**Kick-off: short motorized linear positioning table**

A builder of packing and inspection lines wants its machines to set formats without a fitter. We will develop a short motorized positioning table with its own positioning controller. The builder needs 300 a year.

**Work**
- Stroke 30 mm, horizontal, at 20 mm/s.
- Payload 6 kg (60 N), centred on the carriage. Working force 60 N along the travel and 100 N sideways.
- The payload may lower the carriage top by 0.05 mm at most, anywhere in the stroke.
- Setting increment 0.02 mm or finer. Lost motion on reversal below 0.1 mm.
- At most one full stroke a minute, two shifts a day.
- Running into either end at full drive force must not jam it.

**Fit**
- The machine offers one ledge, 75 mm wide and 30 mm deep, with two M6 threads 60 mm apart. Nothing supports the working end. Beside the ledge, 10 mm below its face is free.
- Tooling bolts to four M6 threads on a 60 mm square.
- Envelope at full stroke: 180 long, 135 wide, 100 mm high. Mass up to 1.5 kg.

**Electrical**
- 24 V, 15 W. The existing cable ends in a 15-contact, three-row D-sub socket and must leave away from the working end. It carries separate motor and logic supplies, six inputs, four outputs and a serial pair.
- The stop circuit cuts the motor supply only. The carriage must then stay put, and its position must still be known.

**Surroundings**
- Indoors, 5 to 40 °C, wiped down with mild cleaner. Motor and electronics to IP54; guides may be open.
- The drive must be adjustable with hand tools while the table is bolted in place.

## Design

**1. What the brief comes down to**

The worst place is full stroke, with the carriage furthest from its only support. Along the travel the drive must overcome the 60 N working force and guide friction. With a friction coefficient of 0.2, that is 60 + 0.2 × (60 + 3 + 100) = 93 N. The drive is sized for 93 N at 20 mm/s.

**2. One block, two overhung rods**

All support comes from the ledge, so one bearing block holds two guide rods and the carriage runs out along them. A second 30 mm block at the far end would make the table 191.5 mm long, over the 180 mm limit, and would have nothing to bolt to.

At full stroke the carriage's middle is 68 mm from the block. With 30 N on each rod, a 12 mm steel rod bends 30 × 68³ / (3 × 200,000 × 1,018) = 0.015 mm there. The slope brings the carriage's far edge to about 0.03 mm. Bending stiffness goes with the fourth power of diameter, so 10 mm rods would give about 0.06 mm and fail. The rods are hardened 12 h6 shafts, 38 mm apart.

Four acetal bushes, each 15 mm long, guide the carriage. The far pair sits 3.5 mm in from the carriage face. At full stroke it ends 132 mm from the block's belt face, and the rods' full diameter ends at 132.2 mm.

**3. A screw for position, with the motor beside it**

- *A belt pulling the carriage directly:* with a 20-tooth, 2 mm pitch pulley, one motor step is 40/200 = 0.2 mm. That is ten times too coarse.
- *A ball screw:* it can run back under load once the motor supply is cut.
- *Chosen: a Tr 8 × 2 screw in an acetal nut.* A 1.8° step moves 0.01 mm. The nut's axial play is 0.06 mm.

A motor in line with the screw would need 135.5 + 47 = 182.5 mm before any coupling. So the motor stands beside the table, 60 mm from the screw, and a 1:1 toothed belt joins them. Two 20-tooth pulleys on a 160 mm belt give exactly that distance.

**4. Torque, power and wear**

| Item | Needed | Available |
|---|---|---|
| Screw torque at 93 N, efficiency 0.3 | 93 × 2 / (2π × 0.3) = 0.10 N m | 0.21 N m holding, at 0.85 A a phase |
| Speed | 20 / 2 = 10 rev/s, 600 rpm | torque at speed to be tested |
| Power | 6.3 W shaft + 2.6 W copper loss | 15 W |
| Belt pull | 0.10 / 0.00637 = 16 N | 20 N total preload |

The motor is a NEMA 17 stepper rated 0.43 N m. It runs at half current, which limits the thrust against a stop to about 200 N at that efficiency.

The nut has 7.5 turns of thread, about 165 mm² of flank. Pressure is 0.56 MPa at 0.22 m/s sliding speed, for 1.5 s in each minute. Whether a greased plastic nut lasts at that duty isn't shown until its wear is tested.

**5. Keeping side load out of the nut**

A sealed double-row angular contact bearing, 6 × 17 × 9, locates the screw in both directions. A threaded ring holds its outer ring against a shoulder. The belt pulls 13.5 mm in front of the block, so a 686 bearing just behind that face takes the pull: 20 × 32 / 15 = 43 N. Its outer ring floats, so the two bearings cannot fight each other.

One self-locking nut clamps both inner rings, the spacer and a washer against the screw's collar. The screw nut sits in a seat 0.2 mm larger than its body, so it can line up with the screw.

**6. Stops that must not wedge**

Inward, the carriage's flat face meets the block 0.5 mm past home. Outward, a step inside the carriage meets a thrust ball bearing on the screw's end, backed by a 2 mm rubber washer and a steel disc. A plain disc would turn against the step and tighten. The inward stop also serves for homing, at a third of the current.

**7. Belt tension from the front**

The motor is screwed to a 38 mm square slide in the back of the belt plate. The slide is 5.5 mm thick in a 5.3 mm pocket, so the motor's face stays clear of the plate. A cone-point screw bears on a ramp in the slide's edge and moves it 0.5 mm a turn. Two screws then clamp it. All three are reached from the front once the cover is off.

The slide moves 1 mm inward to slacken the belt. The screw's pulley has no flanges, so the belt slips off with both pulleys in place.

The cover hooks under a pin and is drawn home by one M2.5 screw in the plate's end.

**8. A controller on the motor's back**

The controller base covers the motor's rear face and rises above it. A hood over the motor carries the D-sub, facing the belt end. A magnet on the motor shaft's rear end faces a sensor on the board, so the encoder needs no cable. The sensor runs from the logic supply and keeps counting after a stop.

The hood's small board plugs onto the main board as the hood slides onto two dowels. The only loose wires are the four short motor leads, which end in a keyed plug.

A 1.5 mm foam gasket lies in a 1 mm recess. A 1 mm foam strip fills the 0.7 mm gap between hood and motor. A membrane covers the breather hole.

**9. Making 300 a year**

No moulding or casting tool is justified at this number.

- **Milled from 6061-T6 and anodised:** block, carriage, belt plate, slide, cover, base, hood. Pocket corners are rounded for the cutter. The block's rod and bearing seats are cut in one holding, so they stay parallel.
- **Turned:** 420 stainless screw with ground journals; 303 stainless ring, spacer, washer, stop disc and locating sleeves; brass magnet holder; acetal bushes.
- **Cut from sheet:** foam gasket and strip.
- **Populated boards:** controller and connector boards.
- **Bought:** rods, screw nut, bearings, pulleys, belt, motor, magnet, connectors, rubber washer, gap pad, breather membrane, fasteners.

**10. Assembly**

1. Press the bushes into the carriage and ream them in line to 12.03 mm.
2. Fit the screw nut loosely, turn in the screw, and add the outer stop.
3. Seat the main bearing in the block and tighten its ring.
4. Bond the rods into the block with the carriage on them as the jig and the screw through the main bearing.
5. Add the spacer, support bearing and washer. Tighten the locknut to 2 N m, holding the screw by its square.
6. Run the carriage out and tighten the screw nut's two screws to 0.15 N m.
7. Dowel and screw the belt plate to the block.
8. Build magnet, slide, controller and hood onto the motor, then set the motor in the plate.
9. Fit pulleys and belt. Tension until a span rings at 290 Hz (10 N), clamp the slide, and hook on the cover.

For service, the nut is greased through the open screw with the carriage run out.

**11. Check against the brief**

| Target | Verdict |
|---|---|
| Stroke 30 mm | Met, with a stop 0.5 mm past each end |
| 20 mm/s at 60 N; 15 W | To be tested; 8.9 W worked out before driver, iron and logic losses |
| 60 N payload, 0.05 mm | To be tested; the rods alone give about 0.03 mm at the far edge |
| 100 N sideways | Met for the rods: with the payload, and the force at the carriage top, the worse rod carries 80 N, 80 × 68 / 170 = 32 MPa, against a yield above 300 MPa even unhardened; bushes and bond to be tested |
| Increment 0.02 mm | Met, 0.01 mm |
| Lost motion 0.1 mm | To be tested; 0.06 mm in the nut |
| One stroke a minute, two shifts | Nut wear to be tested |
| No jam at the ends | To be tested greased at the full 0.85 A, where an efficiency near 0.5 would give 330 N |
| Ledge and tooling threads | Met: 75 × 30 mm foot, two M6 clearance holes 60 mm apart, four M6 threads on a 60 mm square; the motor hangs 5.5 mm below the ledge face, where 10 mm is free |
| 180 × 135 × 100 mm | Met, 161.5 × 118.5 × 90 mm at full stroke |
| 1.5 kg | Estimated 1.3 kg, to be weighed |
| Cable and signals | Connector met, all 15 contacts used; signals to be tested |
| Position known after a stop | To be tested; the sensor counts only while logic power stays on |
| Carriage stays put after a stop | To be tested, greased and under 60 N |
| 5 to 40 °C | To be tested for nut play and belt tension |
| Mild cleaner | To be tested; the open stop bearing is plain bearing steel, and must become stainless if it rusts |
| IP54 | Not shown; the model has no seal at the motor's front shaft or between its caps and stack. It needs seals there, or a motor rated IP54, and then the test |
| Adjustable in place | Met; with the cover off, hex keys reach the jack and clamp screws from the front, for 0.8 mm of tightening |

**Weak spots still open**
- The 5° thread is only just self-locking when greased, and there is no brake. A vertical table would need its holding current. If this one creeps under 60 N with the motor supply cut, it needs a finer thread or a brake.
- At the current limit the belt pull reaches 33 N, more than the 20 N preload, so one span goes slack against a stop. Tooth jump must be tested, because the encoder sits on the motor side. The remedy is more than 16.5 N of preload a span, or a lower current limit.
- The carriage top is 1.5 mm below the block's top, so tooling must not reach back over the block. Nor may it overhang toward the controller, which stands 1.5 mm from the carriage's side. The buyer must be asked whether its tooling allows both.
- Rods and screw are open to dirt.

design.py (build123d, millimetres) builds the pieces and their assembly, and ends with product, the parts list, where each made piece names the folder of its shop programs. Its other words: bodies: what moves as one, the first standing still; joins: how the copies of a body hold; joints: a tree, each at 0 in the pose drawn; stops: copies that meet at the end of a range; couples: gears, screws, belts and cables; cables: drawn only; order: each copy with the way it comes from, and how far; show: about six seconds of the product at work; stands: false if it is held, hung or bolted down; mounted: what a wall, door or bench holds; in_place: wound, tied or threaded where it sits; carries: the load of its use; yearly: how many are made in a year; spec: the ratings, loads, sizes and flows of such a product; lead: screwed in along its way; drives: what moves each axis; tools: tool points with their payload. Part 1 of 2:

FILE: design.py
"""Short motorized positioning table, size 12: a stepper motor beside the table turns a lead screw through a toothed belt."""

import math
from functools import cache

from build123d import *


# ---- Layout: x across the table, y along the rods from the block's belt face, z up from the motor's underside
AXIS_Z = 21
CENTRES = 60  # motor shaft to lead screw
STROKE, OVERTRAVEL = 30, 0.5  # a stop lies just past each end of the rated stroke
WIDTH = 75
ROD_PITCH = 38
HOLE_PITCH = 60
LEAD_IN, POCKET_CORNER = 0.4, 2.6
PITCH = {2: 0.4, 2.5: 0.45, 3: 0.5, 6: 1}
CLEAR = {2: 2.4, 2.5: 2.9, 3: 3.4, 6: 6.6}
CBORE_D, CBORE_DEPTH = 11, 6.5  # DIN 974-1 for M6

# ---- Bearing block
BLOCK_L, BLOCK_H, BLOCK_FOOT = 30, 29.5, 15.5
BLOCK_HOLE_Y = 15
ROD_D, ROD_L = 12, 130
ROD_SEAT_D, ROD_SEAT_DEPTH = 12.03, 27  # bonded on 12 h6, so that the bearing seats between them stay round
VENT_D, VENT_Y = 2, BLOCK_L - ROD_SEAT_DEPTH + 1  # lets the air out of each seat as its rod goes in
BEARING_BORE, BEARING_D, BEARING_W, BEARING_RACE_D = 6, 17, 9, 9  # double-row angular contact bearing 30/6
BEARING_Y = 14
SUPPORT_D, SUPPORT_W, SUPPORT_RACE_D, SUPPORT_Y = 13, 5, 8.2, 1  # bearing 686 takes the belt's pull; its outer ring floats
RING_D, RING_PITCH, RING_THREAD_DEPTH, RING_CORE_DEPTH = 20, 1, 6.5, 8  # M20 x 1; the tap's lead ends past the ring
RING_L, RING_NOSE_D, RING_NOSE_L, RING_BORE = 6.5, 16.6, 2, 10
RING_RECESS_D, RING_RECESS_DEPTH = 14, 1
RING_PIN_D, RING_PIN_PITCH, RING_PIN_DEPTH = 2, 14.5, 2.5  # for a face pin spanner
DRIVE_SQUARE, DRIVE_THREAD, DRIVE_DRILL = 15, 7.5, 9  # four M3, for four drive positions
DOWEL_D, DOWEL_L, DOWEL_R = 3, 10, 10
DOWEL_SLIP_D, DOWEL_PRESS_D, DOWEL_SLIP_DEPTH = 3.02, 2.98, 6
DOWEL_DRILL_D, REAM_ROOM = 2.8, 1

# ---- Carriage
CARRIAGE_L, CARRIAGE_H, CARRIAGE_Y = 75, 25, BLOCK_L + OVERTRAVEL
RELIEF_W, RELIEF_DEPTH = 42, 1.5  # along the underside
BUSH_D, BUSH_L, BUSH_PRESS, BUSH_LEAD_IN = 14, 15, 0.06, 0.3
BUSH_PLAY = 0.03
BUSH_FLANGE_D, BUSH_FLANGE_T, BUSH_CBORE_D = 15.8, 1, 16
BUSH_SINKS = (0.5, 3.5)  # under the near and the far face: the far pair stays on the rods at full stroke
NUT_D, NUT_L, NUT_SPIGOT, NUT_BORE, NUT_ROOT_D = 10.2, 15, 1.5, 6, 8.5  # stock flange nut T8 for Tr 8 x 2 (ISO 2904)
NUT_FLANGE_D, NUT_FLANGE_W, NUT_FLANGE_T, NUT_HOLE_D, NUT_SCREW_PITCH = 22, 10.5, 3.5, 3.5, 16
NUT_SEAT_D, NUT_POCKET_L, NUT_POCKET_W, NUT_SINK = 10.4, 22.4, 11.5, 2  # the loose seat lets the nut line up with the screw, and grow as it warms
NUT_THREAD, NUT_DRILL = 7.5, 9
SCREW_WAY_D, STOP_BORE_D, STOP_BORE_DEPTH = 9, 15, 20  # the stop's bore leaves its turning buffer room to bulge

# ---- Lead screw; its z is the table's y
SCREW_D, LEAD, SCREW_ROOT_D, FLANK = 8, 2, 5.5, 15
BACKLASH = 0.06
SCREW_START = -23
THREAD_END = round(CARRIAGE_Y + STROKE + OVERTRAVEL + CARRIAGE_L - STOP_BORE_DEPTH)
LOCK_PITCH, LOCK_START, LOCK_END, LOCK_RELIEF_D, LOCK_RELIEF_W = 0.75, -9, -1, 4.9, 1.5  # M6 x 0.75, whose nut passes the pulley's seat
COLLAR_D, COLLAR_Y, COLLAR_L = 9, BEARING_Y + BEARING_W, 3
RUNOUT_D, RUNOUT_W = 5.3, 4
THREAD_Y = COLLAR_Y + COLLAR_L + RUNOUT_W
END_THREAD, END_DRILL, CENTRE_D = 6, 7.5, 2
SPACER_D, SPACER_BORE, SPACER_L, WASHER_L = 8, 6.1, BEARING_Y - SUPPORT_Y - SUPPORT_W, 3
LOCKNUT_AF, LOCKNUT_H, LOCKNUT_COLLAR = 10, 6, 2
SQUARE_AF = 4  # on the screw's end: it takes a spanner while the locknut is tightened, and then both of the pulley's set screws
STOP_D, STOP_H, STOP_BEARING_H, BUFFER_T = 11, 3, 4.5, 2  # outer stop: a thrust bearing on a rubber buffer, so that it can't wedge
STOP_SEAT_D, STOP_BORE = 4.95, 5
SCREW_END = THREAD_END + STOP_BEARING_H + BUFFER_T

# ---- Belt drive: two 20-tooth pulleys of 2 mm pitch on a 160 mm belt
SHAFT_D, SHAFT_FLAT, FLAT_L = 5, 0.5, 7
BELT_PITCH, TEETH, BELT_W, BELT_BACK, CORD_OFFSET = 2, 20, 6, 0.63, 0.254
TIP_R = TEETH * BELT_PITCH / (2 * math.pi) - CORD_OFFSET
TOOTH_R, TOOTH_SINK = 0.55, 0.2
PULLEY_D, PULLEY_FLANGE, PULLEY_FACE, PULLEY_L, PULLEY_SCREW = 16, 1, 7, 14, 11
PULLEY_HUB_D = 11  # the screw's pulley has a small hub and no flanges, so that the belt slips on over it
GRUB_L, HUB_GRUB_L = 5, 3

# ---- Belt plate; its z runs from the block toward the cover
PLATE_T, PLATE_HEAD, PLATE_ARM, PLATE_CORNER = 12, 41, 28, 1
SLOPE_X = -34  # foot of the 45 degree slopes
SLOPE_FILLET = 5.5  # left there by the cutter
BELT_POCKET_R, BELT_FLOOR = 12, 8.3
LOCKNUT_WAY_D, SHAFT_WAY_D = 13, 9
DRIVE_SEAT, DRIVE_CBORE_D = 3.5, 6
DOWEL_PRESS_DEPTH = 5
SLIDE_W, SLIDE_T, SLIDE_CORNER = 38, 5.5, 3.5  # the motor slides in the plate's back to tension the belt
SLIDE_SINK, SLIDE_PLAY, TIGHTEN, SLACKEN = 5.3, 0.1, 0.8, 1
RAMP_DEPTH, RAMP_R, JACK_L, JACK_TIP_R = 1, 3.5, 5, 0.25  # a cone-point screw on a ramp in the slide's edge tensions the belt, 0.5 a turn
JACK_X, RAMP_X = SLIDE_W / 2 + JACK_TIP_R, SLIDE_W / 2 - RAMP_DEPTH + RAMP_R
HEAD_WAY_D, HEAD_WAY_DEPTH = 6.2, 7.3
CLAMP_X, CLAMP_PITCH = 11, 21
LUG_X, LUG_L, LUG_H, LUG_CORNER = -27, 10, 8, 0.8  # the cover's lower lug hooks under a pin
PIN_D, PIN_L, PIN_PRESS_D, PIN_DRILL_D = 2, 10, 1.98, 1.9
HOOK_X, HOOK_Z, HOOK_TRAVEL, HOOK_PLAY = LUG_X + LUG_L / 2 - 0.5, 6.5, 1.6, 0.1
END_LUG_W, LUG_SCREW_Z = 8, 8  # one screw in the plate's free end draws the cover onto its hook
LUG_POCKET_W, LUG_POCKET_L, END_POCKET_W = 5.5, 16, 15

# ---- Belt cover
COVER_H, COVER_CHAMFER, COVER_FLOOR = 14, 2.5, 1.5
SKIRT_R, SKIRT_H, COVER_ROOM_R, LUG_INNER, END_LUG_INNER = 11.95, 1.8, 10.4, 7.7, 8.5

# ---- Motor, NEMA 17; its z runs from the front face along the shaft
MOTOR_W, MOTOR_SQUARE, PILOT_D, PILOT_H, SHAFT_L = 42, 31, 22, 2, 24
FRONT_CAP, STACK, REAR_CAP = 10, 25, 12
MOTOR_L = FRONT_CAP + STACK + REAR_CAP
CAP_CHAMFER, STACK_CHAMFER = 4, 4.5
MOTOR_Y = SLIDE_T - SLIDE_SINK
STATOR_BORE, SHOE_R, SHOE_ANGLE, POLE_W, YOKE = 26, 14.4, 40, 3.6, 18  # inside of the motor
ROTOR_D, ROTOR_TEETH, ROTOR_GAP, MOTOR_TOOTH = 25.8, 50, 2, 0.7
COIL_R, COIL_DEPTH, COIL_BUILD = 14.6, 3, 3
CAP_ROOM, CAP_ROOM_DEPTH, HUB_D = 18.8, 6, 19
MOTOR_BEARING_D, MOTOR_BEARING_W, MOTOR_RACE_D, MOTOR_BEARING_GAP = 16, 5, 8, 1.5
TIE_HOLE_D, TIE_SEAT, TIE_L = 3.2, 3, 38
REAR_SHAFT, REAR_WAY_D = 45.5, 9  # a single-shaft motor: the shaft's rear end lies just inside the hole in its cap
LEAD_Y, LEAD_EXIT, GROMMET_L, GROMMET_W = 14.4, 4, 9, 5  # the leads leave the rear cap's side, which is turned up under the hood
MAGNET_D, MAGNET_H = 6, 2  # diametrally magnetised encoder magnet
HOLDER_D, HOLDER_BORE, HOLDER_GRIP, HOLDER_POCKET_D = 8, 5.03, 3, 6.05
HOLDER_WEB, HOLDER_VENT_D = 0.8, 3  # brass between the steel shaft and the magnet
HOLDER_L = HOLDER_GRIP + HOLDER_WEB + MAGNET_H

# ---- Controller; base and hood have their origin on the motor's axis, and z toward the motor's shaft
REACH, BASE_T, HOOD_T = 69, 11, 13
BASE_Y = MOTOR_Y + MOTOR_L + BASE_T
HOOD_GAP, HOOD_LEAD_IN = 0.7, 0.5  # the hood clears a 42.3 frame, and foam fills the gap
HOOD_SCREW_X, HOOD_SCREW_Y, HOOD_CBORE_D, HOOD_CBORE_DEPTH, BACK_CBORE_DEPTH = 17, 26, 4.4, 8, 4
TOP_SCREW_X, TOP_SCREW_Y, CROSS_HEAD_D = 16.5, 64.5, 4.7
HOOD_PIN_X, HOOD_PIN_SINK = 9, 4  # two dowels lead the hood before its socket meets the header
LONG_SCREW_L, LONG_SCREW_SEAT, LONG_CBORE_D = 50, 2.4, 6  # in place of two of the motor's tie screws
SLEEVE_D, SLEEVE_PRESS, SLEEVE_SINK, SLEEVE_HEAD_D, SLEEVE_HEAD_H = 5, 0.02, 3, 5.8, 2.5  # two sleeves centre the base in those screws' counterbores
ROOM_X, WAIST_X, ROOM_BOTTOM, LOBE_Y, HEAD_Y, ROOM_TOP = 17.5, 11.5, -17.5, 11, 30, 60.5
BOARD_Z, BOARD_T, BOARD_GAP, ROOM_FLOOR, LEDGE = 6, 1.6, 0.5, 5.2, 7
BOARD_HOLES = [(x, y) for x in (-13.5, 13.5) for y in (-7, 56.5)]
BOARD_HOLE_D, BOARD_THREAD, BOARD_DRILL = 2.2, 4, 4.7
EARTH_HOLE, EARTH_HOLE_D, BOSS_D = (0, 33), 2.7, 6.5  # the middle screw carries the board near its headers, and bonds its ground to the housing
BREATHER, BREATHER_D, MEMBRANE_D, MEMBRANE_T = (0, 18.5), 2, 5.5, 0.3
WELL_MARGIN, WELL_FLOOR = 2.7, 3  # under the headers' pins
LAND, RECESS, FOAM_T, FOAM_PLAY = 1.2, 1, 1.5, 0.1
STRIP_L, STRIP_W, STRIP_T, NOTCH_W, NOTCH_DEPTH = 33, 11.5, 1, 11, 7  # the strip and the hood's lower wall are notched for the motor's leads
PAD_L, PAD_W, PAD_T, DRIVER = 8, 4, 1, (-3.5, 23.5)
HOOD_WALL, HOOD_LEDGE, HOOD_ROOM, HOOD_DEEP = 2.5, 4.8, 5.2, 11
HOOD_THREAD, HOOD_DRILL = 6, 7.5
CONNECTOR_BOARD_Y, CONNECTOR_HOLES = 40.3, [(x, 43.8) for x in (-14.3, 14.3)]  # the D-sub's board lies in the hood, and plugs onto the main board
PIN_PITCH, PIN_HOLE_D, TAIL_W, TAIL_L = 2, 0.8, 0.5, 3
STACK_Y, STACK_COLUMNS, STACK_HEADER_H, STACK_PIN_H, STACK_SOCKET_H = 43.2, 10, 2, 4, 4.3
MOTOR_HEADER_X, MOTOR_HEADER_Y, MOTOR_HOLE_D = -9.5, 36.5, 0.75  # JST PH header
MOTOR_HEADER = ((MOTOR_HEADER_X, MOTOR_HEADER_Y - 0.5), 9.9, 4.5)  # middle, length, width
HEADER_H, HEADER_FLOOR, HEADER_WALL, PLUG_H, KEY_W = 6.5, 1.5, 0.6, 8.8, 4
PLUG_GRIP = 0.04  # friction lock
LEAD_D, LEAD_BEND = 1.1, 3.4  # AWG 24

# ---- D-sub, shell size E, 15 pins in three rows (IEC 60807)
DSUB_Y = 53.5
FLANGE_L, FLANGE_W, FLANGE_T = 30.8, 12.5, 0.8
SHELL_L, SHELL_W, SHELL_H, SHELL_WALL, SHELL_CORNER, SHELL_SLOPE = 16.9, 8.4, 6, 0.5, 2.5, 10
REAR_SHELL_MORE, REAR_SHELL_H, INSULATOR_H, CUTOUT_PLAY = 1.1, 4.5, 6, 0.3
DSUB_PITCH, DSUB_ROW, DSUB_PIN_D, DSUB_PIN_H, CONTACT_D = 2.29, 1.98, 0.76, 5.4, 1.4
DSUB_TAIL_D, DSUB_TAIL_L, DSUB_HOLE_D = 0.6, 5, 1
POST_PITCH, POST_AF, POST_H, POST_D, POST_THREAD_PITCH, POST_L = 25, 4.75, 5, 2.845, 0.635, 5  # 4-40 UNC
POST_THREAD, POST_DRILL = 5.2, 6.2  # blind, so that no water passes

UP = (Align.CENTER, Align.CENTER, Align.MIN)
DOWN = (Align.CENTER, Align.CENTER, Align.MAX)
ROD_XS = (-ROD_PITCH / 2, ROD_PITCH / 2)
HOLE_XS = (-HOLE_PITCH / 2, HOLE_PITCH / 2)
TABLE_THREADS = [(x, CARRIAGE_L / 2 + y) for x in HOLE_XS for y in HOLE_XS]
DRIVE_HOLES = [(x * DRIVE_SQUARE / 2, y * DRIVE_SQUARE / 2) for x in (-1, 1) for y in (-1, 1)]
DOWEL_HOLES = [(0, -DOWEL_R), (0, DOWEL_R), (-DOWEL_R, 0), (DOWEL_R, 0)]
NUT_HOLES = [(x * NUT_SCREW_PITCH / 2, 0) for x in (-1, 1)]
MOTOR_HOLES = [(x * MOTOR_SQUARE / 2, y * MOTOR_SQUARE / 2) for x, y in ((-1, -1), (1, 1), (-1, 1), (1, -1))]
LONG_HOLES, TIE_HOLES = MOTOR_HOLES[:2], MOTOR_HOLES[2:]
CLAMP_HOLES = [(CLAMP_X, y * CLAMP_PITCH / 2) for y in (-1, 1)]
HOOD_HOLES = [(x * HOOD_SCREW_X, HOOD_SCREW_Y) for x in (-1, 1)]
TOP_HOLES = [(x * TOP_SCREW_X, TOP_SCREW_Y) for x in (-1, 1)]
HOOD_PINS = [(x * HOOD_PIN_X, TOP_SCREW_Y) for x in (-1, 1)]
POST_HOLES = [(x * POST_PITCH / 2, DSUB_Y) for x in (-1, 1)]
DSUB_PINS = [((2 - k + (0.25 if row == 0 else -0.25)) * DSUB_PITCH, row * DSUB_ROW) for row in (-1, 0, 1) for k in range(5)]  # contact 1 is at the lower right of the plug's face
STACK_PINS = [((k - (STACK_COLUMNS - 1) / 2) * PIN_PITCH, STACK_Y + row * PIN_PITCH / 2) for k in range(STACK_COLUMNS) for row in (-1, 1)]
LEAD_XS = [(k - 1.5) * PIN_PITCH for k in range(4)]
MOTOR_PINS = [(MOTOR_HEADER_X + x, MOTOR_HEADER_Y) for x in LEAD_XS]


# ---------------------------------------------------------------- Features that many pieces share
def bore(d, depth, lead=0.0):
    """A flat-bottomed hole down from each current location, with a lead-in."""
    Cylinder(d / 2, depth, align=DOWN, mode=Mode.SUBTRACT)
    if lead:
        Cone(d / 2, d / 2 + lead, lead, align=DOWN, mode=Mode.SUBTRACT)


def tapped(d, thread, drill):
    """A blind metric thread over its deeper core hole."""
    bore(d, thread)
    bore(d - PITCH[d], drill)


def countersunk(d, depth, head=None):
    """A hole for an ISO 10642 screw, or for one with that head."""
    bore(CLEAR[d], depth, ((head or 2.24 * d) - CLEAR[d]) / 2)


def turned(*points):
    """The face of a turned piece's half section, from (radius, z) points."""
    with BuildSketch() as section:
        Polygon(*points, align=None)
    return Plane.XZ * section.sketch


def mirrored(points, corner=0.0):
    """An outline that is symmetric about y, from its right half, with all corners rounded."""
    with BuildSketch() as outline:
        Polygon(*points, *[(-x, y) for x, y in reversed(points)], align=None)
        if corner:
            fillet(outline.vertices(), corner)
    return outline.sketch


def oval(r, longer=0.0):
    """The oval round both pulleys, drawn out at the motor's end."""
    with BuildSketch() as outline:
        with Locations((-(CENTRES + longer) / 2, 0)):
            SlotCenterToCenter(CENTRES + longer, 2 * r)
    return outline.sketch


def at_height(z, sketch):
    return Pos(0, 0, z) * sketch


def along_rods(x, y, z=0):
    """A place whose z points along the rods, away from the belt."""
    return Location((x, y, z), (-90, 0, 0))


def toward_belt(x, y, z=0):
    """A place whose z points to the belt end, and whose y points up."""
    return Location((x, y, z), (90, 0, 0))


def toward_right(x, y, z):
    return Location((x, y, z), (0, 90, 0))


def downward(x, y, z):
    return Location((x, y, z), (180, 0, 0))


# ---------------------------------------------------------------- Table
def make_bearing_block():
    with BuildPart() as block:
        with Locations((0, BLOCK_L / 2, -BLOCK_FOOT)):
            Box(WIDTH, BLOCK_L, BLOCK_H, align=UP)
        with Locations(*[(x, BLOCK_HOLE_Y, BLOCK_H - BLOCK_FOOT) for x in HOLE_XS]):
            bore(CLEAR[6], BLOCK_H)
            bore(CBORE_D, CBORE_DEPTH)
        with Locations(*[along_rods(x, BLOCK_L) for x in ROD_XS]):
            bore(ROD_SEAT_D, ROD_SEAT_DEPTH, LEAD_IN)
        with Locations(*[downward(x, VENT_Y, -BLOCK_FOOT) for x in ROD_XS]):
            bore(VENT_D, BLOCK_FOOT)
        with Locations(along_rods(0, BLOCK_L)):
            bore(SUPPORT_D, BLOCK_L)
            bore(BEARING_D, BLOCK_L - BEARING_Y)
            bore(RING_D - RING_PITCH, RING_CORE_DEPTH)
            bore(RING_D, RING_THREAD_DEPTH)
        with Locations(along_rods(0, BLOCK_L - RING_CORE_DEPTH)):
            bore(BEARING_D, LEAD_IN, LEAD_IN)
        with Locations(toward_belt(0, 0)):
            bore(SUPPORT_D, LEAD_IN, LEAD_IN)
        with Locations(*[toward_belt(x, 0, z) for x, z in DRIVE_HOLES]):
            tapped(3, DRIVE_THREAD, DRIVE_DRILL)
        with Locations(*[toward_belt(x, 0, z) for x, z in DOWEL_HOLES]):
            bore(DOWEL_SLIP_D, DOWEL_SLIP_DEPTH, LEAD_IN)
            bore(DOWEL_DRILL_D, DOWEL_SLIP_DEPTH + REAM_ROOM)
    return block.part


def make_carriage():
    with BuildPart() as carriage:
        with Locations((0, CARRIAGE_L / 2, 0)):
            Box(WIDTH, CARRIAGE_L, CARRIAGE_H)
        with Locations((0, CARRIAGE_L / 2, -CARRIAGE_H / 2)):
            Box(RELIEF_W, CARRIAGE_L, RELIEF_DEPTH, align=UP, mode=Mode.SUBTRACT)
        with Locations(*[(x, y, CARRIAGE_H / 2) for x, y in TABLE_THREADS]):
            bore(6, CARRIAGE_H)
        with Locations(*[(x, CARRIAGE_L / 2, CARRIAGE_H / 2) for x in HOLE_XS], *[downward(x, CARRIAGE_L / 2, -CARRIAGE_H / 2) for x in HOLE_XS]):
            bore(CLEAR[6], CARRIAGE_H)
            bore(CBORE_D, CBORE_DEPTH)
        for end, y, sink in zip((toward_belt, along_rods), (0, CARRIAGE_L), BUSH_SINKS):
            with Locations(*[end(x, y) for x in ROD_XS]):
                bore(BUSH_CBORE_D, sink + BUSH_FLANGE_T)
                with Locations((0, 0, -sink - BUSH_FLANGE_T)):
                    bore(BUSH_D, CARRIAGE_L / 2, BUSH_LEAD_IN)
        extrude(along_rods(0, 0) * nut_pocket(), NUT_SINK + NUT_FLANGE_T, mode=Mode.SUBTRACT)
        with Locations(toward_belt(0, NUT_SINK + NUT_FLANGE_T)):
            bore(SCREW_WAY_D, CARRIAGE_L)
            bore(NUT_SEAT_D, NUT_L - NUT_SPIGOT - NUT_FLANGE_T + 1, LEAD_IN / 2)
            with Locations(*NUT_HOLES):
                tapped(3, NUT_THREAD, NUT_DRILL)
        with Locations(along_rods(0, CARRIAGE_L)):
            bore(STOP_BORE_D, STOP_BORE_DEPTH, LEAD_IN)
    return carriage.part


def make_guide_rod():
    with BuildPart() as rod:
        Cylinder(ROD_D / 2, ROD_L, align=UP)
        chamfer(rod.edges().filter_by(GeomType.CIRCLE), 2 * LEAD_IN)
    return rod.part


def make_guide_bush():
    """As it is in the carriage, where its bore is made; z = 0 is the flange's outer face."""
    r, c = (BUSH_D + BUSH_PRESS) / 2, BUSH_LEAD_IN
    with BuildPart() as bush:
        revolve(turned((0, 0), (BUSH_FLANGE_D / 2, 0), (BUSH_FLANGE_D / 2, BUSH_FLANGE_T), (r, BUSH_FLANGE_T), (r, BUSH_L - c), (r - c, BUSH_L), (0, BUSH_L)), Axis.Z)
        with Locations(downward(0, 0, 0), (0, 0, BUSH_L)):
            bore(ROD_D + BUSH_PLAY, BUSH_L, c)
    return bush.part


def groove_half_width(r):
    """Half the width of the screw's groove at radius r."""
    return (LEAD / 2 + BACKLASH) / 2 + (r - (SCREW_D - LEAD / 2) / 2) * math.tan(math.radians(FLANK))


def thread_groove(inner, outer, half_width):
    """Section of a thread's groove between two radii, in a plane through its axis."""
    return turned(*[(r, side * half_width(r)) for r, side in ((inner, -1), (outer, -1), (outer, 1), (inner, 1))])


def one_turn(section):
    return Solid.sweep(section.face(), Edge.make_helix(LEAD, LEAD, SCREW_D / 2), is_frenet=True)


def screw_profile():
    """The screw's turned outline, as (radius, z) from the pulley end."""
    c, seat, journal, r, neck, end = LEAD_IN, SHAFT_D / 2, BEARING_BORE / 2, SCREW_D / 2, RUNOUT_D / 2, STOP_SEAT_D / 2
    return [(seat - c, SCREW_START), (seat, SCREW_START + c), (seat, LOCK_START), (journal - c, LOCK_START), (journal, LOCK_START + c), (journal, LOCK_END),
            (LOCK_RELIEF_D / 2, LOCK_END), (LOCK_RELIEF_D / 2, LOCK_END + LOCK_RELIEF_W), (journal, LOCK_END + LOCK_RELIEF_W), (journal, COLLAR_Y),
            (COLLAR_D / 2, COLLAR_Y), (COLLAR_D / 2, COLLAR_Y + COLLAR_L), (neck, COLLAR_Y + COLLAR_L), (neck, THREAD_Y), (r, THREAD_Y),
            (r, THREAD_END - LEAD / 2), (r - LEAD / 2, THREAD_END), (end, THREAD_END), (end, SCREW_END - c / 2), (end - c / 2, SCREW_END)]


@cache
def make_lead_screw():
    with BuildPart() as screw:
        revolve(turned((0, SCREW_START), *screw_profile(), (0, SCREW_END)), Axis.Z)
        with BuildSketch(Plane.XY.offset(SCREW_START)):
            Circle(SHAFT_D)
            Rectangle(SQUARE_AF, SQUARE_AF, mode=Mode.SUBTRACT)
        extrude(amount=FLAT_L, mode=Mode.SUBTRACT)
        with Locations((0, 0, SCREW_START)):
            Cone(CENTRE_D / 2, 0, CENTRE_D / 2 / math.tan(math.radians(30)), align=UP, mode=Mode.SUBTRACT)
        with Locations((0, 0, SCREW_END)):
            tapped(3, END_THREAD, END_DRILL)
        turn = one_turn(thread_groove(SCREW_ROOT_D / 2, SCREW_D / 2 + 0.2, groove_half_width))
        for z in range(THREAD_Y - LEAD, THREAD_END + LEAD, LEAD):
            add(at_height(z, turn), mode=Mode.SUBTRACT)
    return screw.part


def make_screw_nut():
    """z = 0 is the spigot's end. It is greased through the open screw, with the carriage run out."""
    with BuildPart() as nut:
        with BuildSketch(Plane.XY.offset(NUT_SPIGOT)):
            Circle(NUT_FLANGE_D / 2)
            Rectangle(NUT_FLANGE_D, NUT_FLANGE_W, mode=Mode.INTERSECT)
        extrude(amount=NUT_FLANGE_T)
        Cylinder(NUT_D / 2, NUT_L, align=UP)
        chamfer(nut.edges().sort_by(Axis.Z)[-1], LEAD_IN)
        with Locations(*NUT_HOLES):
            Hole(NUT_HOLE_D / 2)
        Hole(NUT_BORE / 2)
        turn = one_turn(thread_groove(NUT_BORE / 2 - 0.2, NUT_ROOT_D / 2, lambda r: LEAD / 2 - groove_half_width(r) + BACKLASH / 2))
        for z in range(-LEAD, NUT_L + LEAD, LEAD):
            add(at_height(z, turn), mode=Mode.SUBTRACT)
    return nut.part


def nut_pocket():
    with BuildSketch() as pocket:
        RectangleRounded(NUT_POCKET_L, NUT_POCKET_W, POCKET_CORNER)
    return pocket.sketch


def make_retaining_ring():
    r, nose, c = RING_D / 2, RING_NOSE_D / 2, LEAD_IN
    with BuildPart() as ring:
        revolve(turned((RING_RECESS_D / 2, 0), (nose, 0), (nose, RING_NOSE_L), (r - c, RING_NOSE_L), (r, RING_NOSE_L + c), (r, RING_L), (RING_BORE / 2, RING_L),
                       (RING_BORE / 2, RING_RECESS_DEPTH), (RING_RECESS_D / 2, RING_RECESS_DEPTH)), Axis.Z)
        with Locations(*[(x * RING_PIN_PITCH / 2, 0, RING_L) for x in (-1, 1)]):
            bore(RING_PIN_D, RING_PIN_DEPTH)
    return ring.part


def make_sleeve(outside, inside, length):
    with BuildPart() as sleeve:
        Cylinder(outside / 2, length, align=UP)
        Hole(inside / 2)
    return sleeve.part


def make_spacer():
    return make_sleeve(SPACER_D, SPACER_BORE, SPACER_L)


def make_locknut_washer():
    return make_sleeve(SPACER_D, SPACER_BORE, WASHER_L)


def make_stop_bearing():
    """A thrust ball bearing: two washers, and the cage between them."""
    with BuildPart() as bearing:
        Cylinder(STOP_D / 2 - 0.5, STOP_BEARING_H, align=UP)
        with Locations((0, 0, 0), downward(0, 0, STOP_BEARING_H)):
            Cylinder(STOP_D / 2, STOP_BEARING_H / 3, align=UP)
        Hole(STOP_BORE / 2)
    return bearing.part


def make_stop_disc():
    with BuildPart() as disc:
        Cylinder(STOP_D / 2, STOP_H, align=UP)
        chamfer(disc.edges().sort_by(Axis.Z)[-1], LEAD_IN)
        with Locations((0, 0, STOP_H)):
            countersunk(3, STOP_H)
    return disc.part


# ---------------------------------------------------------------- Belt drive
def plate_outline():
    left, right, head, arm = -CENTRES - MOTOR_W / 2, PLATE_ARM / 2, PLATE_HEAD / 2, PLATE_ARM / 2
    upper = [(right, arm), (SLOPE_X, arm), (SLOPE_X - head + arm, head), (left, head)]
    with BuildSketch() as outline:
        Polygon(*upper, *[(x, -y) for x, y in reversed(upper)], align=None)
        corners = outline.vertices().group_by(Axis.X)
        fillet(corners[0], PLATE_CORNER)
        fillet(outline.vertices().filter_by_position(Axis.X, SLOPE_X - 0.1, SLOPE_X + 0.1), SLOPE_FILLET)
    return outline.sketch


def tension_slots(holes, d):
    """Slots that let the motor's screws and shaft follow the slide."""
    with BuildSketch() as slots:
        with Locations(*[(x - CENTRES + (SLACKEN - TIGHTEN) / 2, y) for x, y in holes]):
            SlotCenterToCenter(SLACKEN + TIGHTEN, d)
    return slots.sketch


def slide_pocket():
    with BuildSketch() as pocket:
        with Locations((-CENTRES + (SLACKEN - TIGHTEN) / 2, 0)):
            RectangleRounded(SLIDE_W + SLACKEN + TIGHTEN, SLIDE_W + SLIDE_PLAY, SLIDE_CORNER)
    return pocket.sketch


def lug_pockets():
    """Room for the cover's two lugs, and for their way onto the hook."""
    with BuildSketch() as pockets:
        with Locations((BELT_POCKET_R / 2, 0)):
            Rectangle(BELT_POCKET_R + 2, END_POCKET_W)
        add(oval(BELT_POCKET_R), mode=Mode.INTERSECT)
        fillet(pockets.vertices().filter_by(lambda v: abs(v.Y) > 1), POCKET_CORNER)
        with Locations((LUG_X - HOOK_TRAVEL / 2, LUG_POCKET_W / 2 - BELT_POCKET_R)):
            SlotOverall(LUG_POCKET_L, LUG_POCKET_W)
    return pockets.sketch


def make_belt_plate():
    with BuildPart() as plate:
        extrude(plate_outline(), PLATE_T)
        extrude(slide_pocket(), SLIDE_SINK, mode=Mode.SUBTRACT)
        extrude(tension_slots(MOTOR_HOLES, HEAD_WAY_D), HEAD_WAY_DEPTH, mode=Mode.SUBTRACT)
        extrude(at_height(DRIVE_SEAT, lug_pockets()), BELT_FLOOR - DRIVE_SEAT, mode=Mode.SUBTRACT)
        for pocket in (oval(BELT_POCKET_R, HOOK_TRAVEL), tension_slots(CLAMP_HOLES, HEAD_WAY_D)):
            extrude(at_height(BELT_FLOOR, pocket), PLATE_T, mode=Mode.SUBTRACT)
        for way in (tension_slots(CLAMP_HOLES, CLEAR[3]), tension_slots([(0, 0)], SHAFT_WAY_D)):
            extrude(way, PLATE_T, mode=Mode.SUBTRACT)
        Hole(LOCKNUT_WAY_D / 2)
        with Locations(*[(x, y, PLATE_T) for x, y in DRIVE_HOLES]):
            bore(CLEAR[3], PLATE_T)
            bore(DRIVE_CBORE_D, PLATE_T - DRIVE_SEAT)
        with Locations(*[downward(x, y, 0) for x, y in DOWEL_HOLES[:2]]):
            bore(DOWEL_PRESS_D, DOWEL_PRESS_DEPTH, LEAD_IN)
            bore(DOWEL_DRILL_D, DOWEL_PRESS_DEPTH + REAM_ROOM)
        with Locations((JACK_X - CENTRES, 0, PLATE_T)):
            bore(3, PLATE_T)
        with Locations(toward_belt(HOOK_X, -PLATE_ARM / 2, HOOK_Z)):
            bore(PIN_PRESS_D, PIN_L + REAM_ROOM, LEAD_IN / 2)
        with Locations(toward_right(PLATE_ARM / 2, 0, LUG_SCREW_Z)):
            countersunk(2.5, PLATE_ARM / 2 - BELT_POCKET_R + LEAD_IN)
    return plate.part


def slide_outline():
    with BuildSketch() as outline:
        RectangleRounded(SLIDE_W, SLIDE_W, SLIDE_CORNER)
    return outline.sketch


def make_motor_slide():
    with BuildPart() as slide:
        extrude(slide_outline(), SLIDE_T)
        with Locations(downward(0, 0, 0)):
            bore(PILOT_D, SLIDE_T, LEAD_IN)  # NEMA 17 pilot, H7
        with Locations(*MOTOR_HOLES):
            Hole(TIE_HOLE_D / 2)
        with Locations(*CLAMP_HOLES):
            Hole(3 / 2)
        with Locations((RAMP_X, 0, SLIDE_T)):
            Cone(0, RAMP_R, RAMP_R, align=DOWN, mode=Mode.SUBTRACT)
    return slide.part


def cover_room():
    """The room for the pulleys and the belt; its lower wall and its end are thickened to carry the lugs."""
    right = END_LUG_INNER - COVER_ROOM_R
    with BuildSketch() as room:
        with Locations((right, 0), (-CENTRES, 0)):
            Circle(COVER_ROOM_R)
        with Locations(((right - CENTRES) / 2, (COVER_ROOM_R - LUG_INNER) / 2)):
            Rectangle(CENTRES + right, COVER_ROOM_R + LUG_INNER)
    return room.sketch


def lug_outlines():
    with BuildSketch() as lugs:
        with Locations((SKIRT_R, 0)):
            Rectangle(SKIRT_R, END_LUG_W)
        add(oval(SKIRT_R), mode=Mode.INTERSECT)
        with Locations((LUG_X, -(SKIRT_R + LUG_INNER) / 2)):
            RectangleRounded(LUG_L, SKIRT_R - LUG_INNER, LUG_CORNER)
    return lugs.sketch


def make_belt_cover():
    notch = PIN_D + HOOK_PLAY
    with BuildPart() as cover:
        extrude(oval(PLATE_ARM / 2), COVER_H)
        chamfer(cover.faces().sort_by(Axis.Z)[-1].edges(), COVER_CHAMFER)
        extrude(oval(SKIRT_R), -SKIRT_H)
        extrude(at_height(-LUG_H, lug_outlines()), LUG_H - SKIRT_H)
        extrude(at_height(-LUG_H, cover_room()), LUG_H + COVER_H - COVER_FLOOR, mode=Mode.SUBTRACT)
        with Locations((HOOK_X + notch / 2, -SKIRT_R, HOOK_Z - PLATE_T)):
            Box(2 * notch, SKIRT_R, notch, mode=Mode.SUBTRACT)
        with Locations(toward_right(SKIRT_R, 0, LUG_SCREW_Z - PLATE_T)):
            bore(2.5, SKIRT_R / 2)
    return cover.part


def pulley(hub_d, flange_d=None):
    with BuildPart() as wheel:
        with BuildSketch():
            Circle(TIP_R)
            with PolarLocations(TIP_R - TOOTH_SINK, TEETH):
                Circle(TOOTH_R + 0.05, mode=Mode.SUBTRACT)
        extrude(amount=PULLEY_FLANGE + PULLEY_FACE)
        if flange_d:
            Cylinder(flange_d / 2, PULLEY_FLANGE, align=UP)
        with Locations((0, 0, PULLEY_L)):
            Cylinder(hub_d / 2, PULLEY_L - PULLEY_FLANGE - PULLEY_FACE, align=DOWN)
        with Locations(downward(0, 0, 0)):
            bore(SHAFT_D, PULLEY_L, LEAD_IN)
        with Locations(*grub_places(hub_d / 2, hub_d / 2)):
            bore(3, hub_d / 2)
    return wheel.part


def make_pulley():
    return pulley(PULLEY_D, PULLEY_D)


def make_screw_pulley():
    return pulley(PULLEY_HUB_D)


def grub_places(first, second):
    """A pulley's two set screws, at these radii: the first on the shaft's flat, the second square to it."""
    return [toward_right(first, 0, PULLEY_SCREW), along_rods(0, second, PULLEY_SCREW)]


def make_belt():
    with BuildPart() as belt:
        with BuildSketch():
            add(oval(TIP_R + BELT_BACK))
            add(oval(TIP_R), mode=Mode.SUBTRACT)
            with Locations((-CENTRES / 2, 0)):
                with GridLocations(BELT_PITCH, 2 * (TIP_R - TOOTH_SINK), CENTRES // BELT_PITCH - 1, 2):
                    Circle(TOOTH_R)
            for x, start in ((0, -90), (-CENTRES, 90)):
                with Locations((x, 0)):
                    with PolarLocations(TIP_R - TOOTH_SINK, TEETH // 2 + 1, start, 180, endpoint=True):
                        Circle(TOOTH_R)
        extrude(amount=BELT_W)
    return belt.part


# ---------------------------------------------------------------- Motor, bought as one unit
def motor_outline(corner):
    with BuildSketch() as outline:
        Rectangle(MOTOR_W, MOTOR_W)
        chamfer(outline.vertices(), corner)
    return outline.sketch


def octagon(apothem):
    with BuildSketch() as outline:
        RegularPolygon(apothem, 8, major_radius=False, rotation=22.5)
    return outline.sketch


def motor_cap(length, way_d):
    """An end cap with its room for the coil ends and its bearing seat; z = 0 is the face that lies on the stack."""
    with BuildPart() as cap:
        extrude(motor_outline(CAP_CHAMFER), length)
        extrude(octagon(CAP_ROOM), CAP_ROOM_DEPTH, mode=Mode.SUBTRACT)
        with Locations((0, 0, MOTOR_BEARING_GAP)):
            Cylinder(HUB_D / 2, CAP_ROOM_DEPTH, align=UP)
        with Locations(downward(0, 0, MOTOR_BEARING_GAP)):
            bore(MOTOR_BEARING_D, MOTOR_BEARING_W)
            bore(way_d, length)
    return cap.part


def make_motor_front_cap():
    with BuildPart() as cap:
        add(at_height(-FRONT_CAP, motor_cap(FRONT_CAP, REAR_WAY_D)))
        Cylinder(PILOT_D / 2 - 0.015, PILOT_H, align=UP)
        Hole(SHAFT_D / 2 + 1)
        with Locations(*MOTOR_HOLES):
            Hole(3 / 2)
    return cap.part


def make_motor_rear_cap():
    with BuildPart() as cap:
        add(downward(0, 0, -FRONT_CAP - STACK) * motor_cap(REAR_CAP, REAR_WAY_D))
        with Locations(*MOTOR_HOLES):
            Hole(TIE_HOLE_D / 2, MOTOR_L)
        with Locations(*[downward(x, y, -MOTOR_L) for x, y in MOTOR_HOLES]):
            bore(LONG_CBORE_D, TIE_SEAT, LEAD_IN / 2)
        with Locations(along_rods(0, MOTOR_W / 2, LEAD_EXIT - MOTOR_L)):
            Box(GROMMET_L, GROMMET_W, MOTOR_W / 2 - LEAD_Y + LEAD_D, align=DOWN, mode=Mode.SUBTRACT)
    return cap.part


def make_motor_grommet():
    """z = 0 is the cap's side."""
    with BuildPart() as grommet:
        Box(GROMMET_L, GROMMET_W, MOTOR_W / 2 - CAP_ROOM, align=DOWN)
        with Locations(*[(x, 0) for x in LEAD_XS]):
            Hole(LEAD_D / 2 + 0.05)
    return grommet.part


def make_motor_stator():
    with BuildPart() as stator:
        with BuildSketch(Plane.XY.offset(-FRONT_CAP)):
            add(motor_outline(STACK_CHAMFER))
            add(octagon(YOKE), mode=Mode.SUBTRACT)
            Circle(SHOE_R)
            with PolarLocations(SHOE_R, 8, 22.5):
                Rectangle(POLE_W, SHOE_R * math.radians(45 - SHOE_ANGLE), mode=Mode.SUBTRACT)
            with PolarLocations((STATOR_BORE / 2 + YOKE + 1) / 2, 8):
                Rectangle(YOKE + 1 - STATOR_BORE / 2, POLE_W)
            Circle(STATOR_BORE / 2, mode=Mode.SUBTRACT)
            for pole in range(8):
                with PolarLocations(STATOR_BORE / 2, 5, 45 * pole - 2 * 360 / ROTOR_TEETH, 5 * 360 / ROTOR_TEETH):
                    Rectangle(2 * MOTOR_TOOTH, MOTOR_TOOTH, mode=Mode.SUBTRACT)
            with Locations(*MOTOR_HOLES):
                Circle(TIE_HOLE_D / 2, mode=Mode.SUBTRACT)
        extrude(amount=-STACK)
    return stator.part


def make_motor_coil():
    with BuildPart() as coil:
        with BuildSketch(Plane.YZ.offset(COIL_R)):
            with Locations((0, -FRONT_CAP - STACK / 2)):
                RectangleRounded(POLE_W + 2 * COIL_BUILD, STACK + 2 * COIL_BUILD, COIL_BUILD)
                Rectangle(POLE_W, STACK, mode=Mode.SUBTRACT)
        extrude(amount=COIL_DEPTH)
    return coil.part


def make_motor_insulator():
    with BuildPart() as frame:
        extrude(octagon(CAP_ROOM - 0.1), COIL_BUILD + 1)
        extrude(octagon(YOKE), COIL_BUILD + 1, mode=Mode.SUBTRACT)
    return frame.part


def make_motor_terminal_board():
    with BuildPart() as board:
        extrude(octagon(CAP_ROOM - 0.1), 1)
        Hole(HUB_D / 2 + 1)
    return board.part


def make_motor_rotor():
    cup = (STACK - ROTOR_GAP) / 2
    with BuildPart() as rotor:
        with Locations((0, 0, SHAFT_L)):
            Cylinder(SHAFT_D / 2, SHAFT_L + REAR_SHAFT, align=DOWN)
        chamfer(rotor.edges().filter_by(GeomType.CIRCLE), 0.3)
        with Locations((SHAFT_D / 2, 0, SHAFT_L)):
            Box(2 * SHAFT_FLAT, SHAFT_D, 2 * FLAT_L, align=DOWN, mode=Mode.SUBTRACT)
        with Locations((0, 0, -FRONT_CAP - STACK / 2)):
            Cylinder(ROTOR_D / 2 - 2, STACK)  # the axial magnet shows between the cups
            Cylinder(SHAFT_D / 2 + 1, STACK + 2 * MOTOR_BEARING_GAP)
        for z, turn in ((-FRONT_CAP, 0), (-FRONT_CAP - STACK + cup, 180 / ROTOR_TEETH)):
            with BuildSketch(Plane.XY.offset(z)):
                Circle(ROTOR_D / 2)
                with PolarLocations(ROTOR_D / 2, ROTOR_TEETH, turn):
                    Rectangle(2 * MOTOR_TOOTH, MOTOR_TOOTH, mode=Mode.SUBTRACT)
            extrude(amount=-cup)
    return rotor.part


def make_outer_ring(race, outside, width):
    with BuildPart() as ring:
        Cylinder(outside / 2, width, align=UP)
        chamfer(ring.edges().filter_by(GeomType.CIRCLE), 0.3)
        Hole((race + 0.06) / 2)
        with Locations((0, 0, width), downward(0, 0, 0)):
            bore(race + 0.6 * (outside - race), 0.3)
    return ring.part


def make_magnet_holder():
    with BuildPart() as holder:
        Cylinder(HOLDER_D / 2, HOLDER_L, align=UP)
        Hole(HOLDER_VENT_D / 2)
        with Locations(downward(0, 0, 0)):
            bore(HOLDER_BORE, HOLDER_GRIP, 0.3)
        with Locations((0, 0, HOLDER_L)):
            bore(HOLDER_POCKET_D, MAGNET_H)
    return holder.part


def make_pin(d, length, edge):
    with BuildPart() as pin:
        Cylinder(d / 2, length, align=UP)
        chamfer(pin.edges().filter_by(GeomType.CIRCLE), edge)
    return pin.part


# ---------------------------------------------------------------- Controller
def base_outline(inset=0.0):
    half, cut = MOTOR_W / 2 - inset, CAP_CHAMFER - inset * (2 - math.sqrt(2))
    return mirrored([(half - cut, -half), (half, cut - half), (half, REACH - inset)])


def recess_outline(inset=LAND):
    with BuildSketch() as outline:
        add(base_outline(inset))
        fillet(outline.vertices(), POCKET_CORNER)
    return outline.sketch


def room_outline(inset=0.0):
    """The board's room: a head under the hood, a waist between the screws, and a cross round the encoder."""
    x, waist, lobe = ROOM_X - inset, WAIST_X - inset, LOBE_Y - inset
    return mirrored([(waist, ROOM_BOTTOM + inset), (waist, -lobe), (x, -lobe), (x, lobe), (waist, lobe), (waist, HEAD_Y + inset), (x, HEAD_Y + inset), (x, ROOM_TOP - inset)], POCKET_CORNER)


def floor_outline():
    """The room less the four ledges and the boss that the board is screwed to."""
    ledge = ROOM_X - LEDGE
    with BuildSketch() as floor:
        add(mirrored([(ledge, ROOM_BOTTOM), (ledge, LEDGE - LOBE_Y), (ROOM_X, LEDGE - LOBE_Y), (ROOM_X, LOBE_Y), (ledge, LOBE_Y), (ledge, HEAD_Y), (ROOM_X, HEAD_Y),
                      (ROOM_X, ROOM_TOP - LEDGE), (ledge, ROOM_TOP - LEDGE), (ledge, ROOM_TOP)], POCKET_CORNER))
        with Locations(EARTH_HOLE):
            Circle(BOSS_D / 2, mode=Mode.SUBTRACT)
    return floor.sketch


def well_outline():
    margin = 2 * WELL_MARGIN
    with BuildSketch() as well:
        with Locations((0, STACK_Y)):
            RectangleRounded((STACK_COLUMNS - 1) * PIN_PITCH + margin, PIN_PITCH + margin, POCKET_CORNER)
        with Locations((MOTOR_HEADER_X, (MOTOR_HEADER_Y + STACK_Y) / 2)):
            RectangleRounded(3 * PIN_PITCH + margin, STACK_Y - MOTOR_HEADER_Y + margin, POCKET_CORNER)
    return well.sketch


def make_controller_base():
    with BuildPart() as base:
        extrude(base_outline(), BASE_T)
        for z, pocket in ((BASE_T - RECESS, recess_outline()), (BOARD_Z, room_outline()), (ROOM_FLOOR, floor_outline()), (WELL_FLOOR, well_outline())):
            extrude(at_height(z, pocket), BASE_T, mode=Mode.SUBTRACT)
        with Locations(*[(x, y, BOARD_Z) for x, y in BOARD_HOLES]):
            tapped(2, BOARD_THREAD, BOARD_DRILL)
        with Locations(*[(x, y, BASE_T - RECESS) for x, y in HOOD_PINS]):
            bore(DOWEL_PRESS_D, HOOD_PIN_SINK, LEAD_IN)
            bore(DOWEL_DRILL_D, HOOD_PIN_SINK + REAM_ROOM)
        with Locations(*[(x, y, BASE_T - RECESS) for x, y in LONG_HOLES]):
            bore(SLEEVE_D, SLEEVE_SINK, LEAD_IN / 2)
        with Locations(*[downward(x, y, 0) for x, y in HOOD_HOLES]):
            bore(2, BASE_T)
            bore(HOOD_CBORE_D, BACK_CBORE_DEPTH)
        with Locations(*[downward(x, y, 0) for x, y in LONG_HOLES]):
            bore(TIE_HOLE_D, BASE_T)
            bore(LONG_CBORE_D, LONG_SCREW_SEAT)
        with Locations(*[downward(x, y, 0) for x, y in (*TOP_HOLES, EARTH_HOLE)]):
            countersunk(2.5, BASE_T, CROSS_HEAD_D)
        with Locations(BREATHER):
            Hole(BREATHER_D / 2)
    return base.part


def make_locating_sleeve():
    """z = 0 is the end that is pressed into the base."""
    shank, head, neck, c = (SLEEVE_D + SLEEVE_PRESS) / 2, SLEEVE_HEAD_D / 2, SLEEVE_SINK + RECESS, 0.3
    with BuildPart() as sleeve:
        revolve(turned((0, 0), (shank - c, 0), (shank, c), (shank, neck), (head, neck), (head, neck + SLEEVE_HEAD_H - c), (head - c, neck + SLEEVE_HEAD_H), (0, neck + SLEEVE_HEAD_H)), Axis.Z)
        Hole(TIE_HOLE_D / 2)
    return sleeve.part


def hood_outline():
    return mirrored([(MOTOR_W / 2, MOTOR_W / 2 + HOOD_GAP), (MOTOR_W / 2, REACH)])


def hood_rooms():
    """Depth and outline of each step of the hood's room: the ledges for its board, the floor behind that, and the deep part for the plug, the capacitor and the socket's pins."""
    foot = [(WAIST_X, MOTOR_W / 2 + HOOD_GAP + HOOD_WALL), (WAIST_X, HEAD_Y), (ROOM_X, HEAD_Y)]
    ledge = [(ROOM_X, CONNECTOR_BOARD_Y), (WAIST_X, CONNECTOR_BOARD_Y)]
    past = CONNECTOR_BOARD_Y + LEDGE
    return [(HOOD_LEDGE, mirrored([*foot, (ROOM_X, ROOM_TOP)], POCKET_CORNER)),
            (HOOD_ROOM, mirrored([*foot, *ledge, (WAIST_X, past), (ROOM_X, past), (ROOM_X, ROOM_TOP)], POCKET_CORNER)),
            (HOOD_DEEP, mirrored([*foot, *ledge, (WAIST_X, past - 1)], POCKET_CORNER))]


def lead_notch():
    return mirrored([(NOTCH_W / 2, MOTOR_W / 2 - POCKET_CORNER), (NOTCH_W / 2, HEAD_Y)])


def d_shape(more=0.0):
    """The D-sub shell's inner outline, wide side down, grown by `more` all round."""
    slope = math.radians(SHELL_SLOPE)
    half, corner = SHELL_W / 2 + more, SHELL_CORNER + more
    bottom = SHELL_L / 2 + more - corner + corner / math.tan(math.pi / 4 - slope / 2)
    return mirrored([(bottom, DSUB_Y - half), (bottom - 2 * half * math.tan(slope), DSUB_Y + half)], corner)

def make_controller_hood():
    with BuildPart() as hood:
        extrude(hood_outline(), HOOD_T)
        chamfer(hood.edges().filter_by(Axis.X).group_by(Axis.Z)[0].sort_by(Axis.Y)[0], HOOD_LEAD_IN)  # rides up on the seam strip
        for depth, room in (*hood_rooms(), (NOTCH_DEPTH, lead_notch())):
            extrude(room, depth, mode=Mode.SUBTRACT)
        extrude(d_shape(REAR_SHELL_MORE + CUTOUT_PLAY), HOOD_T, mode=Mode.SUBTRACT)
        with Locations(*[downward(x, y, HOOD_LEDGE) for x, y in CONNECTOR_HOLES]):
            tapped(2, BOARD_THREAD, BOARD_DRILL)
        with Locations(*[downward(x, y, 0) for x, y in HOOD_PINS]):
            bore(DOWEL_SLIP_D, DOWEL_SLIP_DEPTH, LEAD_IN)
            bore(DOWEL_DRILL_D, DOWEL_SLIP_DEPTH + REAM_ROOM)
        with Locations(*[(x, y, HOOD_T) for x, y in HOOD_HOLES]):
            bore(CLEAR[2], HOOD_T)
            bore(HOOD_CBORE_D, HOOD_CBORE_DEPTH)
        with Locations(*[(x, y, HOOD_T) for x, y in POST_HOLES]):
            bore(POST_D, POST_THREAD)
            bore(POST_D - POST_THREAD_PITCH, POST_DRILL)
        with Locations(*[downward(x, y, 0) for x, y in TOP_HOLES]):
            tapped(2.5, HOOD_THREAD, HOOD_DRILL)
    return hood.part


def gasket_outline():
    with BuildSketch() as outline:
        add(recess_outline(LAND + FOAM_PLAY))
        add(room_outline(), mode=Mode.SUBTRACT)
        for holes, d in ((LONG_HOLES, SLEEVE_D), (TOP_HOLES, 2.5), (HOOD_HOLES, 2), (HOOD_PINS, DOWEL_D)):
            with Locations(*holes):
                Circle(d / 2 + FOAM_PLAY, mode=Mode.SUBTRACT)
    return outline.sketch


def make_gasket():
    with BuildPart() as gasket:
        extrude(gasket_outline(), FOAM_T)
    return gasket.part


def strip_outline():
    """It lies on the motor's rear cap, round the leads, and butts against the gasket."""
    return mirrored([(NOTCH_W / 2, NOTCH_DEPTH), (NOTCH_W / 2, 0), (STRIP_L / 2, 0), (STRIP_L / 2, STRIP_W)])


def make_seam_strip():
    with BuildPart() as strip:
        extrude(strip_outline(), STRIP_T)
    return strip.part


def make_board():
    with BuildPart() as board:
        extrude(room_outline(BOARD_GAP), BOARD_T)
        for holes, d in ((BOARD_HOLES, BOARD_HOLE_D), ([EARTH_HOLE], EARTH_HOLE_D), (STACK_PINS, PIN_HOLE_D), (MOTOR_PINS, MOTOR_HOLE_D)):
            with Locations(*holes):
                Hole(d / 2)
    return board.part


def connector_board_outline():
    return mirrored([(ROOM_X - BOARD_GAP, CONNECTOR_BOARD_Y), (ROOM_X - BOARD_GAP, ROOM_TOP - BOARD_GAP)], POCKET_CORNER)


def make_connector_board():
    """Its parts face the main board, and the D-sub's tails come through from behind."""
    with BuildPart() as board:
        extrude(connector_board_outline(), BOARD_T)
        for holes, d in ((CONNECTOR_HOLES, BOARD_HOLE_D), (STACK_PINS, PIN_HOLE_D), ([(-x, DSUB_Y + y) for x, y in DSUB_PINS], DSUB_HOLE_D)):
            with Locations(*holes):
                Hole(d / 2)
    return board.part


def make_stack_header():
    """z = 0 is the board's top."""
    with BuildPart() as header:
        with Locations((0, STACK_Y, 0)):
            Box(STACK_COLUMNS * PIN_PITCH, 2 * PIN_PITCH, STACK_HEADER_H, align=UP)
        with Locations(*[(x, y, -TAIL_L) for x, y in STACK_PINS]):
            Box(TAIL_W, TAIL_W, TAIL_L + STACK_HEADER_H + STACK_PIN_H, align=UP)
    return header.part


def make_stack_socket():
    """z = 0 is the board's top."""
    with BuildPart() as socket:
        with Locations((0, STACK_Y, 0)):
            Box(STACK_COLUMNS * PIN_PITCH, 2 * PIN_PITCH, STACK_SOCKET_H, align=UP)
        with Locations(*STACK_PINS):
            Box(TAIL_W, TAIL_W, TAIL_L, align=DOWN)
            with Locations((0, 0, STACK_SOCKET_H)):
                Box(TAIL_W, TAIL_W, STACK_PIN_H, align=DOWN, mode=Mode.SUBTRACT)
                bore(1.5 * TAIL_W, LEAD_IN, LEAD_IN)
    return socket.part


def make_membrane():
    with BuildPart() as membrane:
        Cylinder(MEMBRANE_D / 2, MEMBRANE_T, align=UP)
    return membrane.part


def make_gap_pad():
    with BuildPart() as pad:
        Box(PAD_L, PAD_W, PAD_T, align=UP)
    return pad.part


def make_header(pins, middle, length, width):
    """A JST top-entry header with its keyway; z = 0 is the board's top."""
    with BuildPart() as header:
        with Locations(middle):
            Box(length, width, HEADER_H, align=UP)
            with Locations((0, 0, HEADER_FLOOR)):
                Box(length - 2 * HEADER_WALL, width - 2 * HEADER_WALL, HEADER_H, align=UP, mode=Mode.SUBTRACT)
            with Locations((0, width / 2, HEADER_FLOOR)):
                Box(KEY_W, width, HEADER_H, align=UP, mode=Mode.SUBTRACT)
        with Locations(*pins):
            Box(TAIL_W, TAIL_W, TAIL_L, align=DOWN)
    return header.part


def make_plug(middle, length, width):
    """The keyed plug of that header."""
    with BuildPart() as plug:
        with Locations((*middle, PLUG_H)):
            Box(length - 2 * HEADER_WALL + PLUG_GRIP, width - 2 * HEADER_WALL + PLUG_GRIP, PLUG_H - HEADER_FLOOR, align=DOWN)
            Box(length, width, PLUG_H - HEADER_H, align=DOWN)
            with Locations((0, width / 4, 0)):
                Box(KEY_W, width / 2, PLUG_H - HEADER_FLOOR, align=DOWN)
    return plug.part


def make_dsub_shell():
    """z = 0 is the hood's face."""
    with BuildPart() as shell:
        with BuildSketch():
            with Locations((0, DSUB_Y)):
                RectangleRounded(FLANGE_L, FLANGE_W, 1)
            with Locations(*POST_HOLES):
                Circle(3.05 / 2, mode=Mode.SUBTRACT)
        extrude(amount=FLANGE_T)
        extrude(d_shape(SHELL_WALL), FLANGE_T + SHELL_H)
        extrude(d_shape(REAR_SHELL_MORE), -REAR_SHELL_H)
        extrude(d_shape(), HOOD_T, both=True, mode=Mode.SUBTRACT)
    return shell.part


def make_dsub_insulator():
    with BuildPart() as insulator:
        extrude(at_height(-INSULATOR_H, d_shape()), INSULATOR_H + FLANGE_T)
        with Locations(*[(x, DSUB_Y + y) for x, y in DSUB_PINS]):
            Hole(CONTACT_D / 2)
    return insulator.part


def make_dsub_pin():
    with BuildPart() as pin:
        Cylinder(DSUB_PIN_D / 2, DSUB_PIN_H, align=UP)
        chamfer(pin.edges().sort_by(Axis.Z)[-1], 0.2)
        Cylinder(CONTACT_D / 2, INSULATOR_H + FLANGE_T, align=DOWN)
        Cylinder(DSUB_TAIL_D / 2, INSULATOR_H + FLANGE_T + DSUB_TAIL_L, align=DOWN)
    return pin.part


def make_post():
    with BuildPart() as post:
        with BuildSketch():
            RegularPolygon(POST_AF / 2, 6, major_radius=False)
        extrude(amount=POST_H)
        Cylinder(POST_D / 2, POST_L, align=DOWN)
        with Locations((0, 0, POST_H)):
            bore(POST_D - POST_THREAD_PITCH, POST_H - 1)
    return post.part


# ---------------------------------------------------------------- Standard screws: the origin is under the head, or on top of a countersunk or set screw, and the shank points to -z
KEY = {2: 1.5, 2.5: 1.5, 3: 2}


def hex_socket(across, depth):
    with BuildSketch() as socket:
        RegularPolygon(across / 2, 6, major_radius=False)
    return extrude(socket.sketch, -depth, mode=Mode.PRIVATE)
